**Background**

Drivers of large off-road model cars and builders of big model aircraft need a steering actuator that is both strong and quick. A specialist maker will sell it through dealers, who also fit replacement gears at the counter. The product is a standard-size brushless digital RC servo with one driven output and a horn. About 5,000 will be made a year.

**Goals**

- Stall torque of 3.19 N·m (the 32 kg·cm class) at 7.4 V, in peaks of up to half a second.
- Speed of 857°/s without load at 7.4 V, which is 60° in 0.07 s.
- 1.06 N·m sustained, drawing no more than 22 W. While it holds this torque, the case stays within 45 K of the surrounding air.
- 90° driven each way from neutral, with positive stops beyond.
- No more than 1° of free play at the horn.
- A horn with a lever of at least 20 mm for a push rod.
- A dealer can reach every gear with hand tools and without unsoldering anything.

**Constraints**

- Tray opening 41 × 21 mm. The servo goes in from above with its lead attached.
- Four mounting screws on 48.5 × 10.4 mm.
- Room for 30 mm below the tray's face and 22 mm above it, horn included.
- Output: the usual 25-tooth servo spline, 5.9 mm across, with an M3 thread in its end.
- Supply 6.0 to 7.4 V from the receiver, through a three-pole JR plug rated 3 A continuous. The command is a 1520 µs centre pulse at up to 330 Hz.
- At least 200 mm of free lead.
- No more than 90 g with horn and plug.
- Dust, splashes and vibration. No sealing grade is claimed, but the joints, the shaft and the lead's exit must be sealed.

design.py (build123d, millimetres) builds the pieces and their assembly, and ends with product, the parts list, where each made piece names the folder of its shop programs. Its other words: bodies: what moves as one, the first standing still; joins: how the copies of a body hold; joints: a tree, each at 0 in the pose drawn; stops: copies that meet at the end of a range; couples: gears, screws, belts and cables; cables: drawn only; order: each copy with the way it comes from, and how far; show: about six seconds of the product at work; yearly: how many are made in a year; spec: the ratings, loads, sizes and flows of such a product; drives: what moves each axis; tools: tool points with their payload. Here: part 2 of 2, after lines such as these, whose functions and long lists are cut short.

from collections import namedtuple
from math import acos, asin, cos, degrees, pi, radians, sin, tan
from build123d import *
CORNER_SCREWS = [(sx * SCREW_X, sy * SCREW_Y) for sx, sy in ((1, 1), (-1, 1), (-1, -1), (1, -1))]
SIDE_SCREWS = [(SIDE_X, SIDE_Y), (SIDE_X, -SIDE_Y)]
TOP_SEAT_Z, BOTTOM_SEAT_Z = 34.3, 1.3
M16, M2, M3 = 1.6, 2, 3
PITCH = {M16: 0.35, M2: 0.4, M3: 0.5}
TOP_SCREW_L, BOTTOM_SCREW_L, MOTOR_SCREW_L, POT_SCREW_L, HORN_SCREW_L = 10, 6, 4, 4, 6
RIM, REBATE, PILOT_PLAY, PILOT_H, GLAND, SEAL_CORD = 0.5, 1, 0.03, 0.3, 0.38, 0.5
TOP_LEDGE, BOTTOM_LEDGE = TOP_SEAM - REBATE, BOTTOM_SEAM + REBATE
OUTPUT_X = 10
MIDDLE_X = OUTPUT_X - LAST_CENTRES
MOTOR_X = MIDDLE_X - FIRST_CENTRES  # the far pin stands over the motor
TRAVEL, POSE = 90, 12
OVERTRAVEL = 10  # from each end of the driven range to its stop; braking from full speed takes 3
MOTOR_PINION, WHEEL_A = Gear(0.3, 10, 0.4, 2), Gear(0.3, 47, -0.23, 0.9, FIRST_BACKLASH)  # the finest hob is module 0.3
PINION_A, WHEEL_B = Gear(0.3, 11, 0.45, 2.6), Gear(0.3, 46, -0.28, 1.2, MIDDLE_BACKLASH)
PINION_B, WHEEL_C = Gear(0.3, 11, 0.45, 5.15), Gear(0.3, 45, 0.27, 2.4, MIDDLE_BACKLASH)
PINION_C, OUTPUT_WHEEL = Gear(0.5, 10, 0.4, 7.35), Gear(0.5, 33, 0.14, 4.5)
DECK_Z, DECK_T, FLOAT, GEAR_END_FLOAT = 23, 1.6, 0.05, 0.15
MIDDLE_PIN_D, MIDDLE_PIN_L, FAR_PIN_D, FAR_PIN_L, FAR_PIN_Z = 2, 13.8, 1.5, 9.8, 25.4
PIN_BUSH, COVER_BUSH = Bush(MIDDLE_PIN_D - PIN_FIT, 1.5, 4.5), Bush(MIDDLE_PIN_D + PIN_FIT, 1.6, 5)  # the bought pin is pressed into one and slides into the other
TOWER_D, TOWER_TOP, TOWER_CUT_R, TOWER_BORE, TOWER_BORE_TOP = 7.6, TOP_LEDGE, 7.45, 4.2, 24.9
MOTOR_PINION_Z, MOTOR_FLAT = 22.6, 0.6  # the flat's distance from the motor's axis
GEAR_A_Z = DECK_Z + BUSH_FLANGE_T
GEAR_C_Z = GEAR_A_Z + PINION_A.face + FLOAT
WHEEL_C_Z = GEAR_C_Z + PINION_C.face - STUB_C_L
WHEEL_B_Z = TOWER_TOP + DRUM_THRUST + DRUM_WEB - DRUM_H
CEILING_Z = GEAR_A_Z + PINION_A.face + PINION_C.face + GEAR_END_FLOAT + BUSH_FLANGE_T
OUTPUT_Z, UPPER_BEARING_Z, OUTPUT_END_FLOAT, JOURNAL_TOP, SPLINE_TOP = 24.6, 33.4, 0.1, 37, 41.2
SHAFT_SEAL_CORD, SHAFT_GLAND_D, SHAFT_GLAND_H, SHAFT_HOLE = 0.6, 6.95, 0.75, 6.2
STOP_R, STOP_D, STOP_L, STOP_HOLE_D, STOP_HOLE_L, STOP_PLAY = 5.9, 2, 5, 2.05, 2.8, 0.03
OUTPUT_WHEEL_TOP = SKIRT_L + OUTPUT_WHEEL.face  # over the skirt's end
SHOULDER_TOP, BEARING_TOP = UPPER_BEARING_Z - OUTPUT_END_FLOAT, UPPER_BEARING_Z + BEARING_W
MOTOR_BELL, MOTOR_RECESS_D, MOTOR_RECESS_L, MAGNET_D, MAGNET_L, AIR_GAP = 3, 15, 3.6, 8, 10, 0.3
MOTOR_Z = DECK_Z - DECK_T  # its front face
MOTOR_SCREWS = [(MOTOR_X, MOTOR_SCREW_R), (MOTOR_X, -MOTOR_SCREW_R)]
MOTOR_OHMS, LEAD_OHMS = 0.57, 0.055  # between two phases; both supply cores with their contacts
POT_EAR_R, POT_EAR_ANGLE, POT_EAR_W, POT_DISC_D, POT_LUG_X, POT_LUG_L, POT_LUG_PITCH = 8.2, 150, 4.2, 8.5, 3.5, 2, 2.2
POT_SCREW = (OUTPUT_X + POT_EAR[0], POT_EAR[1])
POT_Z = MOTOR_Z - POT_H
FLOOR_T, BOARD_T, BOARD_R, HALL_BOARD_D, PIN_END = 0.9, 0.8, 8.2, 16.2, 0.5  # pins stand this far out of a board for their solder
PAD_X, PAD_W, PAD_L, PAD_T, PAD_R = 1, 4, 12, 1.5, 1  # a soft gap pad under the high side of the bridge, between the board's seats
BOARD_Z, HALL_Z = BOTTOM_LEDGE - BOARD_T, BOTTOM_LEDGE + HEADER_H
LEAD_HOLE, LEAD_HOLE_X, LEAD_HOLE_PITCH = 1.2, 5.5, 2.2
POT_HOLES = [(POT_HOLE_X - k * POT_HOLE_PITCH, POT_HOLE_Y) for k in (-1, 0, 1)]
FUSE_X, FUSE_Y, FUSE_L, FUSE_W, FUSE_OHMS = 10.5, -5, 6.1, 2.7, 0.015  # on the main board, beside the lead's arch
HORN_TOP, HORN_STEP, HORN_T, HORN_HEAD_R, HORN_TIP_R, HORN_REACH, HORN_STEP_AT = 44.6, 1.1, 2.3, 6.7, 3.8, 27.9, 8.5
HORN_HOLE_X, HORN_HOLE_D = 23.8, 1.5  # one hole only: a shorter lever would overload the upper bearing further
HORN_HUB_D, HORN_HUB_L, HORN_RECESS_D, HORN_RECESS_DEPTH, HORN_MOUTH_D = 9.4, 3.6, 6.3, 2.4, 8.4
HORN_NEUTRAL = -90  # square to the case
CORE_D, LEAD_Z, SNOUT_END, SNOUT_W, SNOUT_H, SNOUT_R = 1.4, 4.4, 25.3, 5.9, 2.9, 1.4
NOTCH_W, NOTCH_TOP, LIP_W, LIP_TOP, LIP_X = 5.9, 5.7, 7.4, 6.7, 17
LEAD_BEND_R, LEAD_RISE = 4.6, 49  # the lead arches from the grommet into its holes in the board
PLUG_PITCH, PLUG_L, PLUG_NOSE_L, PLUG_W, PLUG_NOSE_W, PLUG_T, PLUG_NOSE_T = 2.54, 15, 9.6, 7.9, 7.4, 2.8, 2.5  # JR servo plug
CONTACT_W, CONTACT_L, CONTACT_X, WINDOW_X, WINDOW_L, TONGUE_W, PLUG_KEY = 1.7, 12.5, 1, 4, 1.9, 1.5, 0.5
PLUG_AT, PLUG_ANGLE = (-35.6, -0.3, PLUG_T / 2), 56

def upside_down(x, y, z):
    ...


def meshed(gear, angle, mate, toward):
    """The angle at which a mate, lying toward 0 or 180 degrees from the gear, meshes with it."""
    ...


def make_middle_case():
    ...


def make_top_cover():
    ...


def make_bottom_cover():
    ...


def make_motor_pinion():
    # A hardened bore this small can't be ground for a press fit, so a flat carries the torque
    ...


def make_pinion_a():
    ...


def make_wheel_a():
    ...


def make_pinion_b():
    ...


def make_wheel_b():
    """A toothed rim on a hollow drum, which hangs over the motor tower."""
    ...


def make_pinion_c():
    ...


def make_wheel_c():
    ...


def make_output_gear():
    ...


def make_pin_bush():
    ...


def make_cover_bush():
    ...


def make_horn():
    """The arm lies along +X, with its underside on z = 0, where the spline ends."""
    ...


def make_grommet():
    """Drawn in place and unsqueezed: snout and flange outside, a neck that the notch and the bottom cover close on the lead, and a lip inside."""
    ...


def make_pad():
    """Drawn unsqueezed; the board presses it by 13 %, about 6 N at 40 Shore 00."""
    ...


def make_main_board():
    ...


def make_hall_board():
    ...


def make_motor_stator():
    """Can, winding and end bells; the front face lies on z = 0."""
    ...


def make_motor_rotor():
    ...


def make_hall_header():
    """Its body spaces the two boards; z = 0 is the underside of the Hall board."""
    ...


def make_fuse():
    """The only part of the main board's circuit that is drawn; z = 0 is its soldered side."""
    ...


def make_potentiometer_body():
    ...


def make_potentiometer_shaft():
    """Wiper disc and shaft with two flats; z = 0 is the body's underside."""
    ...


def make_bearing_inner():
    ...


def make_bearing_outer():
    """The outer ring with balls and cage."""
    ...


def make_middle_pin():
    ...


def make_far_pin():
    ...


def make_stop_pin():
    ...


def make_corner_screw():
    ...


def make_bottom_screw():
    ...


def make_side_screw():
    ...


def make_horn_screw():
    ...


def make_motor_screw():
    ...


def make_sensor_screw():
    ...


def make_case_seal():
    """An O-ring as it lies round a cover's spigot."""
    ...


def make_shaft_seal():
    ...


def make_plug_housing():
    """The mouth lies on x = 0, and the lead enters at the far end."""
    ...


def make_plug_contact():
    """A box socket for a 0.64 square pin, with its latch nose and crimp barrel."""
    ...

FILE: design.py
# ---------------------------------------------------------------- wiring
PLUG = Location(PLUG_AT, (0, 0, PLUG_ANGLE))
# The lead's middle core from the grommet to the plug, with the ribbon's twist; 265 long with its loop
LEAD_WAY = [(33.5, 3, 4.6, 45), (40.4, 6.6, 4, 75), (45.8, 11, 3.4, 90), (46, 17, 3, 90), (41.7, 23.4, 2.6, 90), (35.4, 27.7, 2.3, 90),
            (18, 32, 2.1, 90), (0, 38, 2.1, 90), (-7, 54, 2.1, 90), (6, 66, 2.1, 90), (30, 63, 2.1, 90), (41, 51, 2.5, 90),
            (32, 39, 5.5, 90), (12, 33, 7, 90), (-5, 31, 4.5, 90), (-16, 25.5, 2.4, 110), (-21, 20, 1.9, 155)]

# The middle sensor wire: point, heading and the step to its neighbour
SENSOR_WAY = [((7.5, -3, 11.5), (-1, 0, 0), (0, 1, 0)), ((2.5, 1, 11), (0, 1, 0), (1, 0, 0)), ((8, 5.3, 10), (1, 0, -0.3), (0, -1, 0))]


def lead_core(side):
    """Points and directions of one core, from its hole in the board to its contact; side 1 is brown, 0 red and -1 orange."""
    out, into_plug = Vector(1, 0, 0), -PLUG.x_axis.direction
    mouth, crimp = ((PLUG * Location((x, side * PLUG_PITCH))).position for x in (PLUG_L, CONTACT_X + 2 * CONTACT_L / 3))
    rise, run = LEAD_BEND_R * (1 - cos(radians(LEAD_RISE))), LEAD_BEND_R * sin(radians(LEAD_RISE))
    fan = side * (LEAD_HOLE_PITCH - CORE_D)  # the cores are parted toward their holes
    way = [(Vector(LEAD_HOLE_X, side * LEAD_HOLE_PITCH, BOTTOM_LEDGE), Vector(0, 0, 1)),
           (Vector(LEAD_HOLE_X + LEAD_BEND_R, side * CORE_D + fan / 4, LEAD_Z + 2 * rise), Vector(2 * LEAD_BEND_R, -fan, 0).normalized()),
           (Vector(LIP_X - run, side * CORE_D, LEAD_Z + rise), out.rotate(Axis.Y, LEAD_RISE))]
    way += [(Vector(x, side * CORE_D, LEAD_Z), out) for x in (LIP_X, SNOUT_END)]
    middle = [Vector(SNOUT_END, 0, LEAD_Z), *(Vector(p[:3]) for p in LEAD_WAY), (PLUG * Location((PLUG_L, 0))).position]
    for before, here, after, (*_, twist) in zip(middle, middle[1:], middle[2:], LEAD_WAY):
        heading = ((here - before).normalized() + (after - here).normalized()).normalized()
        across = Vector(0, 0, 1).cross(heading).normalized().rotate(Axis((0, 0, 0), heading), twist)
        way.append((here + across * side * CORE_D, heading))
    way += [(mouth, into_plug), (crimp, into_plug)]
    return [["case", list(point), list(heading)] for point, heading in way]


def sensor_wire(k):
    """From a lug to its hole, in a loop that lets it be threaded through the board outside the case."""
    way = [((OUTPUT_X + POT_LUG_X, k * POT_LUG_PITCH, POT_Z - POT_LUG_L), (0, 0, -1))]
    way += [(Vector(point) + Vector(across) * k, heading) for point, heading, across in SENSOR_WAY]
    way += [((*POT_HOLES[k + 1], BOTTOM_LEDGE), (0, 0, -1))]
    return [["case", list(point), list(heading)] for point, heading in way]


# Each gear's angle follows from the output's
ANGLE_C = meshed(OUTPUT_WHEEL, POSE, PINION_C, 180)
ANGLE_B = meshed(WHEEL_C, ANGLE_C, PINION_B, 180)
ANGLE_A = meshed(WHEEL_B, ANGLE_B, PINION_A, 0)
ANGLE_MOTOR = meshed(WHEEL_A, ANGLE_A, MOTOR_PINION, 180)


def on_axis(x, z, angle=0):
    return Location((x, 0, z), (0, 0, angle))


if __name__ == "__main__":
    case_seal, inner, outer, contact = make_case_seal(), make_bearing_inner(), make_bearing_outer(), make_plug_contact()
    corner_screw, side_screw, bottom_screw, motor_screw = make_corner_screw(), make_side_screw(), make_bottom_screw(), make_motor_screw()
    seal_z = (REBATE - PILOT_H) / 2
    assembly = Compound(children=[
        Location() * make_middle_case(),  # Middle case-1
        Location() * make_top_cover(),  # Top cover-1
        Location() * make_bottom_cover(),  # Bottom cover-1
        *[Location((x, y, TOP_SEAT_Z)) * corner_screw for x, y in CORNER_SCREWS],  # Corner screw
        *[Location((x, y, TOP_SEAT_Z)) * side_screw for x, y in SIDE_SCREWS],  # Side screw
        *[upside_down(x, y, BOTTOM_SEAT_Z) * bottom_screw for x, y in CORNER_SCREWS],  # Bottom screw
        *[on_axis(0, z) * case_seal for z in (TOP_LEDGE + seal_z, BOTTOM_LEDGE - seal_z)],  # Case seal
        on_axis(OUTPUT_X, BEARING_TOP + SHAFT_GLAND_H - SHAFT_SEAL_CORD / 2) * make_shaft_seal(),  # Shaft seal-1
        on_axis(MOTOR_X, MOTOR_Z) * make_motor_stator(),  # Motor stator-1
        on_axis(MOTOR_X, MOTOR_Z, ANGLE_MOTOR) * make_motor_rotor(),  # Motor rotor-1
        *[Location((x, y, DECK_Z)) * motor_screw for x, y in MOTOR_SCREWS],  # Motor screw
        on_axis(MOTOR_X, MOTOR_PINION_Z, ANGLE_MOTOR) * make_motor_pinion(),  # Motor pinion-1
        on_axis(MIDDLE_X, DECK_Z) * make_pin_bush(),  # Pin bush-1
        upside_down(MIDDLE_X, 0, CEILING_Z) * make_cover_bush(),  # Cover bush-1
        on_axis(MIDDLE_X, DECK_Z - PIN_BUSH.length) * make_middle_pin(),  # Middle pin-1
        on_axis(MOTOR_X, FAR_PIN_Z) * make_far_pin(),  # Far pin-1
        on_axis(MIDDLE_X, GEAR_A_Z, ANGLE_A) * make_wheel_a(),  # Wheel A-1
        on_axis(MIDDLE_X, GEAR_A_Z, ANGLE_A) * make_pinion_a(),  # Pinion A-1
        on_axis(MOTOR_X, WHEEL_B_Z, ANGLE_B) * make_wheel_b(),  # Wheel B-1
        on_axis(MOTOR_X, TOWER_TOP, ANGLE_B) * make_pinion_b(),  # Pinion B-1
        on_axis(MIDDLE_X, WHEEL_C_Z, ANGLE_C) * make_wheel_c(),  # Wheel C-1
        on_axis(MIDDLE_X, GEAR_C_Z, ANGLE_C) * make_pinion_c(),  # Pinion C-1
        on_axis(OUTPUT_X, OUTPUT_Z, POSE) * make_output_gear(),  # Output gear-1
        on_axis(OUTPUT_X, OUTPUT_Z, POSE) * on_axis(STOP_R, OUTPUT_WHEEL_TOP - STOP_HOLE_L) * make_stop_pin(),  # Stop pin-1
        *[on_axis(OUTPUT_X, z) * inner for z in (OUTPUT_Z, UPPER_BEARING_Z)],  # Bearing inner
        *[on_axis(OUTPUT_X, z) * outer for z in (OUTPUT_Z, UPPER_BEARING_Z)],  # Bearing outer
        on_axis(OUTPUT_X, SPLINE_TOP, HORN_NEUTRAL + POSE) * make_horn(),  # Horn-1
        on_axis(OUTPUT_X, HORN_TOP - HORN_RECESS_DEPTH) * make_horn_screw(),  # Horn screw-1
        on_axis(OUTPUT_X, POT_Z) * make_potentiometer_body(),  # Potentiometer body-1
        on_axis(OUTPUT_X, POT_Z, POSE) * make_potentiometer_shaft(),  # Potentiometer shaft-1
        upside_down(*POT_SCREW, POT_Z) * make_sensor_screw(),  # Sensor screw-1
        on_axis(MOTOR_X, HALL_Z) * make_hall_board(),  # Hall board-1
        on_axis(MOTOR_X, HALL_Z) * make_hall_header(),  # Hall header-1
        on_axis(0, BOARD_Z) * make_main_board(),  # Main board-1
        Location((FUSE_X, FUSE_Y, BOTTOM_LEDGE)) * make_fuse(),  # Fuse-1
        on_axis(PAD_X, FLOOR_T) * make_pad(),  # Pad-1
        Location() * make_grommet(),  # Grommet-1
        PLUG * make_plug_housing(),  # Plug housing-1
        *[PLUG * Location((CONTACT_X, side * PLUG_PITCH)) * contact for side in (1, 0, -1)],  # Plug contact
    ])


def copies(name, count):
    return [f"{name}-{k + 1}" for k in range(count)]


def thread(size, male, start, end):
    return {"male": male, "d": size, "pitch": PITCH[size], "from": start, "to": end}


def hinge(name, x, z):
    return {"name": name, "type": "hinge", "on": "case", "moves": name, "at": [x, 0, z], "axis": [0, 0, 1]}


def put(names, way, travel):
    return {"put": names, "from": way, "travel": travel}


UP, DOWN = [0, 0, 1], [0, 0, -1]
STALL_NM = 3.19
ROD_AT = list((on_axis(OUTPUT_X, SPLINE_TOP + HORN_T, HORN_NEUTRAL + POSE) * Location((HORN_HOLE_X, 0))).position)
CASE = {"material": "aluminium 6061-T6", "finish": "black anodised"}
FIRST_GEAR = {"material": "alloy steel 42CrMo4", "finish": "steel"}
GEAR = {"material": "case-hardening steel 16MnCr5", "finish": "steel"}
BUSH = {"material": "phosphor bronze", "finish": "bronze"}
MOTOR = f"brushless servo motor 17.4 x 18, 4 poles, shaft 1.5 with a flat, rated 7.4 V 22 W; 40000 rpm free, {MOTOR_OHMS} ohm, 1.77 mN m/A"
POT = "servo potentiometer 11 mm, 5k linear, 220 degrees, shaft 4 with two flats"
BEARING = "ball bearing MR106 6 x 10 x 2.5, open"
PLUG_NAME = "JR servo plug for DC power and pulse, 3 sockets at 2.54 mm, 3 A continuous"

product = {
    "name": "Brushless digital servo, 32 kg cm",
    "yearly": 5000,
    "pieces": {
        "Middle case": {"folder": "middle_case", **CASE},
        "Top cover": {"folder": "top_cover", **CASE},
        "Bottom cover": {"folder": "bottom_cover", **CASE},
        "Motor pinion": {"folder": "motor_pinion", **FIRST_GEAR},
        "Wheel A": {"folder": "wheel_a", **FIRST_GEAR},
        "Pinion A": {"folder": "pinion_a", **GEAR},
        "Wheel B": {"folder": "wheel_b", **GEAR},
        "Pinion B": {"folder": "pinion_b", **GEAR},
        "Wheel C": {"folder": "wheel_c", **GEAR},
        "Pinion C": {"folder": "pinion_c", **GEAR},
        "Output gear": {"folder": "output_gear", **GEAR},
        "Pin bush": {"folder": "pin_bush", **BUSH},
        "Cover bush": {"folder": "cover_bush", **BUSH},
        "Horn": {"folder": "horn", "material": "PA6-GF30", "finish": "#2a2a32 plastic"},
        "Grommet": {"folder": "grommet", "material": "rubber NBR", "finish": "black rubber"},
        "Pad": {"folder": "pad", "material": "silicone", "finish": "grey rubber"},
        "Main board": {"folder": "main_board", "material": "FR4", "finish": "green plastic"},
        "Hall board": {"folder": "hall_board", "material": "FR4", "finish": "green plastic"},
        "Motor stator": {"bought": MOTOR, "material": "steel and copper", "finish": "nickel", "grams": 15,
                         "threads": [thread(M16, False, [0, y, 0], [0, y, -MOTOR_BELL]) for _, y in MOTOR_SCREWS]},
        "Motor rotor": {"bought": MOTOR, "material": "hardened steel and magnet", "finish": "steel", "grams": 4},
        "Potentiometer body": {"bought": POT, "material": "PBT-GF30", "finish": "dark blue plastic", "grams": 0.7},
        "Potentiometer shaft": {"bought": POT, "material": "acetal (POM)", "finish": "black plastic", "grams": 0.3},
        "Hall header": {"bought": "pin header 1x5, 1.27 mm pitch, straight, body 1.5 high, pins cut to length", "material": "brass", "finish": "black plastic", "grams": 0.05},
        "Fuse": {"bought": f"surface-mount fuse 7 A, slow, 6.1 x 2.7 x 2.7, at most {FUSE_OHMS} ohm; holds 14 A for 1 s, opens at 21 A within 3 s, breaks 150 A at 7.4 V",
                 "material": "ceramic and brass", "finish": "#e4e0d4 plastic", "grams": 0.1},
        "Bearing inner": {"bought": BEARING, "material": "bearing steel 100Cr6", "finish": "steel", "grams": 0.17},
        "Bearing outer": {"bought": BEARING, "material": "bearing steel 100Cr6", "finish": "steel", "grams": 0.38},
        "Middle pin": {"bought": "needle roller 2 x 13.8, hardened and ground", "material": "hardened steel, 60 HRC", "finish": "ground steel", "grams": 0.34},
        "Far pin": {"bought": "needle roller 1.5 x 9.8, hardened and ground", "material": "hardened steel, 60 HRC", "finish": "ground steel", "grams": 0.14},
        "Stop pin": {"bought": "hardened dowel pin 2 m6 x 5, steel, ISO 8734", "material": "hardened steel, 60 HRC", "finish": "ground steel", "grams": 0.12},
        "Corner screw": {"bought": "button head socket screw M2 x 10, 10.9", "material": "steel", "finish": "blackened steel", "grams": 0.26,
                         "threads": [thread(M2, True, [0, 0, 0], [0, 0, -TOP_SCREW_L])]},
        "Bottom screw": {"bought": "cross pan head screw M2 x 6, JIS B 1111", "material": "steel", "finish": "blackened steel", "grams": 0.18,
                         "threads": [thread(M2, True, [0, 0, 0], [0, 0, -BOTTOM_SCREW_L])]},
        "Side screw": {"bought": "ISO4762 M1.6x10", "finish": "blackened steel"},
        "Horn screw": {"bought": "hexalobular pan head screw M3 x 6, T10, ISO 14583, with a locking patch", "material": "steel", "finish": "blackened steel", "grams": 0.6,
                       "threads": [thread(M3, True, [0, 0, 0], [0, 0, -HORN_SCREW_L])]},
        "Motor screw": {"bought": "ISO7045 M1.6x4"},
        "Sensor screw": {"bought": "ISO7045 M2x4"},
        "Case seal": {"bought": "O-ring 35 x 0.5, NBR 70", "material": "rubber NBR", "finish": "black rubber", "grams": 0.03},
        "Shaft seal": {"bought": "O-ring 6 x 0.6, NBR 70", "material": "rubber NBR", "finish": "black rubber", "grams": 0.01},
        "Plug housing": {"bought": PLUG_NAME, "material": "PA6", "finish": "#2a2a32 plastic", "grams": 0.2},
        "Plug contact": {"bought": PLUG_NAME, "material": "phosphor bronze", "finish": "nickel", "grams": 0.06},
    },
    "bodies": {
        "case": ["Middle case-1"],
        "output": ["Output gear-1", "Stop pin-1", "Horn-1", "Horn screw-1", "Bearing outer-1", "Bearing inner-2", "Potentiometer shaft-1"],
        "gear C": ["Wheel C-1", "Pinion C-1"],
        "gear B": ["Wheel B-1", "Pinion B-1"],
        "gear A": ["Wheel A-1", "Pinion A-1"],
        "rotor": ["Motor rotor-1", "Motor pinion-1"],
    },
    "joins": [
        ["Motor pinion-1", "Motor rotor-1", "glue"],  # retaining compound keeps it down on the flat's shoulder
        ["Pinion A-1", "Wheel A-1", "press"],
        ["Pinion B-1", "Wheel B-1", "press"],
        ["Pinion C-1", "Wheel C-1", "press"],
        ["Stop pin-1", "Output gear-1", "glue"],  # a slip fit with the same compound leaves the hardened wheel unstressed
        ["Horn-1", "Output gear-1", "press"],
        ["Bearing outer-1", "Output gear-1", "press"],
        ["Bearing outer-2", "Top cover-1", "press"],
        ["Pin bush-1", "Middle case-1", "press"],
        ["Middle pin-1", "Pin bush-1", "press"],
        ["Cover bush-1", "Top cover-1", "press"],
        ["Pad-1", "Bottom cover-1", "glue"],  # its underside is self-adhesive
        ["Hall board-1", "Motor stator-1", "solder"],
        ["Main board-1", "Motor stator-1", "solder"],
        ["Hall header-1", "Hall board-1", "solder"],
        ["Hall header-1", "Main board-1", "solder"],
        ["Fuse-1", "Main board-1", "solder"],
    ],
    "joints": [
        {**hinge("output", OUTPUT_X, UPPER_BEARING_Z), "range": [-TRAVEL - POSE, TRAVEL - POSE]},
        hinge("gear C", MIDDLE_X, GEAR_C_Z),
        hinge("gear B", MOTOR_X, TOWER_TOP),
        hinge("gear A", MIDDLE_X, GEAR_A_Z),
        hinge("rotor", MOTOR_X, MOTOR_Z),
    ],
    "stops": [{"joint": "output", "at": way * (TRAVEL + OVERTRAVEL) - POSE, "between": ["Stop pin-1", "Top cover-1"]} for way in (-1, 1)],
    "couples": [
        {"follows": "gear C", "drive": "output", "ratio": -OUTPUT_WHEEL.teeth / PINION_C.teeth, "between": ["Pinion C-1", "Output gear-1"]},
        {"follows": "gear B", "drive": "gear C", "ratio": -WHEEL_C.teeth / PINION_B.teeth, "between": ["Pinion B-1", "Wheel C-1"]},
        {"follows": "gear A", "drive": "gear B", "ratio": -WHEEL_B.teeth / PINION_A.teeth, "between": ["Pinion A-1", "Wheel B-1"]},
        {"follows": "rotor", "drive": "gear A", "ratio": -WHEEL_A.teeth / MOTOR_PINION.teeth, "between": ["Motor pinion-1", "Wheel A-1"]},
    ],
    # Peak: 9 A x 1.77 mN m/A x 265 x 0.76; 7.4 V drives over 10 A through winding, lead, fuse and bridge, and U1 holds it to 10. 0.07 s for 60 degrees.
    # Stall is for moments only: like others of its size, it then loads the two ball bearings past their static rating.
    "drives": [{"joint": "output", "by": ["Motor stator-1", "Motor rotor-1"], "rated": 1.06, "peak": STALL_NM, "speed": 857, "brake": False}],
    # A servo carries no payload: this is the rated torque as a pull on the horn's hole
    "tools": [{"on": "Horn-1", "at": ROD_AT, "payload_kg": 4.5}],
    # VBAT: 6.0 to 7.4 V from the receiver, by the red and brown 22 AWG cores to J1 of the main board, then through fuse F1; the supply has its own fuse for the lead.
    # +3V3: regulator U2 on the main board, 30 mA, for the controller U1, the amplifier U6, the Hall latches and the potentiometer.
    # Command: 1520 us centre pulse, up to 330 Hz, by the orange core to J1 and on to U1.
    # Motor: bridge Q1 to Q6, with push-pull drivers U3 to U5 on its high side; the three phase pins are soldered into J2. The pad takes the bridge's heat to the bottom cover.
    # Protection: shunt R10 and U6 give U1 the bridge's current, thermistor R11 under the motor its heat, and R13 with R14 the supply's voltage.
    # U1 cuts each pulse at 10 A, falls back to the plug's 3 A after 0.6 s, lower from 85 C, and to nothing under 5 V. Its firmware is left out
    # Hall latches: on the Hall board, by the five-pin header to J3. Potentiometer: by three 30 AWG wires to J4.
    # Every pin and wire passes through the main board and is soldered from its underside, where the programming pad lies too.
    # There is no brake, fan or stop button: cutting the supply stops the drive.
    # The lead is bonded into the grommet, which relieves its joints; a cable takes no join here
    "cables": [
        *[{"d": CORE_D, "finish": f"{colour} plastic", "through": lead_core(side)} for side, colour in ((1, "#5a2420"), (0, "#e0202c"), (-1, "#f58a30"))],
        *[{"d": 0.7, "finish": f"{colour} plastic", "through": sensor_wire(k)} for k, colour in ((-1, "red"), (0, "yellow"), (1, "black"))],
    ],
    # Screws go in with thread locker, which also seals under the case screws' heads. Thermal compound fills the gap round the motor's can,
    # and the meshes get grease. None of these is a piece here
    "order": [
        {"put": ["Middle case-1"]},
        {"group": "middle pin", "steps": [{"put": ["Pin bush-1"]}, put(["Middle pin-1"], UP, 4)]},  # pressed flush on a flat anvil
        put(["@middle pin"], UP, 10),
        {"group": "hall", "steps": [{"put": ["Hall board-1"]}, put(["Hall header-1"], DOWN, 3)]},  # soldered while the board's top is open
        {"group": "motor", "steps": [
            {"put": ["Motor stator-1", "Motor rotor-1"]},
            put(["Motor pinion-1"], UP, 5),
            put(["@hall"], DOWN, 6)]},
        put(["@motor"], DOWN, 28),
        put(copies("Motor screw", 2), UP, 12),
        put(["Potentiometer body-1", "Potentiometer shaft-1"], DOWN, 32),
        put(["Sensor screw-1"], DOWN, 24),
        {"group": "board", "steps": [{"put": ["Main board-1"]}, put(["Fuse-1"], UP, 3), put(["Grommet-1"], UP, 4)]},  # the lead is soldered in on the bench
        put(["@board"], DOWN, 8),
        {"group": "bottom", "steps": [{"put": ["Bottom cover-1"]}, put(["Case seal-2"], UP, 3), put(["Pad-1"], UP, 4)]},
        put(["@bottom"], DOWN, 6),
        put(copies("Bottom screw", 4), DOWN, 9),
        put(["Far pin-1"], UP, 10),
        {"group": "gear A", "steps": [{"put": ["Wheel A-1"]}, put(["Pinion A-1"], UP, 4)]},
        put(["@gear A"], UP, 15),
        {"group": "gear B", "steps": [{"put": ["Wheel B-1"]}, put(["Pinion B-1"], UP, 5)]},
        put(["@gear B"], UP, 14),
        {"group": "output gear", "steps": [
            {"put": ["Output gear-1"]},
            put(["Stop pin-1"], UP, 14),
            put(["Bearing outer-1", "Bearing inner-1"], DOWN, 5)]},
        put(["@output gear"], UP, 12),
        {"group": "gear C", "steps": [{"put": ["Wheel C-1"]}, put(["Pinion C-1"], DOWN, 5)]},
        put(["@gear C"], UP, 17),
        {"group": "top", "steps": [
            {"put": ["Top cover-1"]},
            put(["Cover bush-1", "Shaft seal-1", "Case seal-1"], DOWN, 10),
            put(["Bearing outer-2", "Bearing inner-2"], DOWN, 10)]},
        put(["@top"], UP, 15),
        put(copies("Corner screw", 4) + copies("Side screw", 2), UP, 14),
        put(["Horn-1"], UP, 6),
        put(["Horn screw-1"], UP, 10),
        put(["Plug housing-1", *copies("Plug contact", 3)], UP, 10),
    ],
    "show": [{"move": {"output": angle - POSE}, "seconds": seconds} for angle, seconds in ((85, 1.2), (-85, 2.2), (45, 1.4), (-30, 0.9), (POSE, 0.6))],
    "spec": {"grams": 71, "volts": 7.4, "watts": 22, "loads": [{"joint": "output", "newton_metres": STALL_NM}]},
}
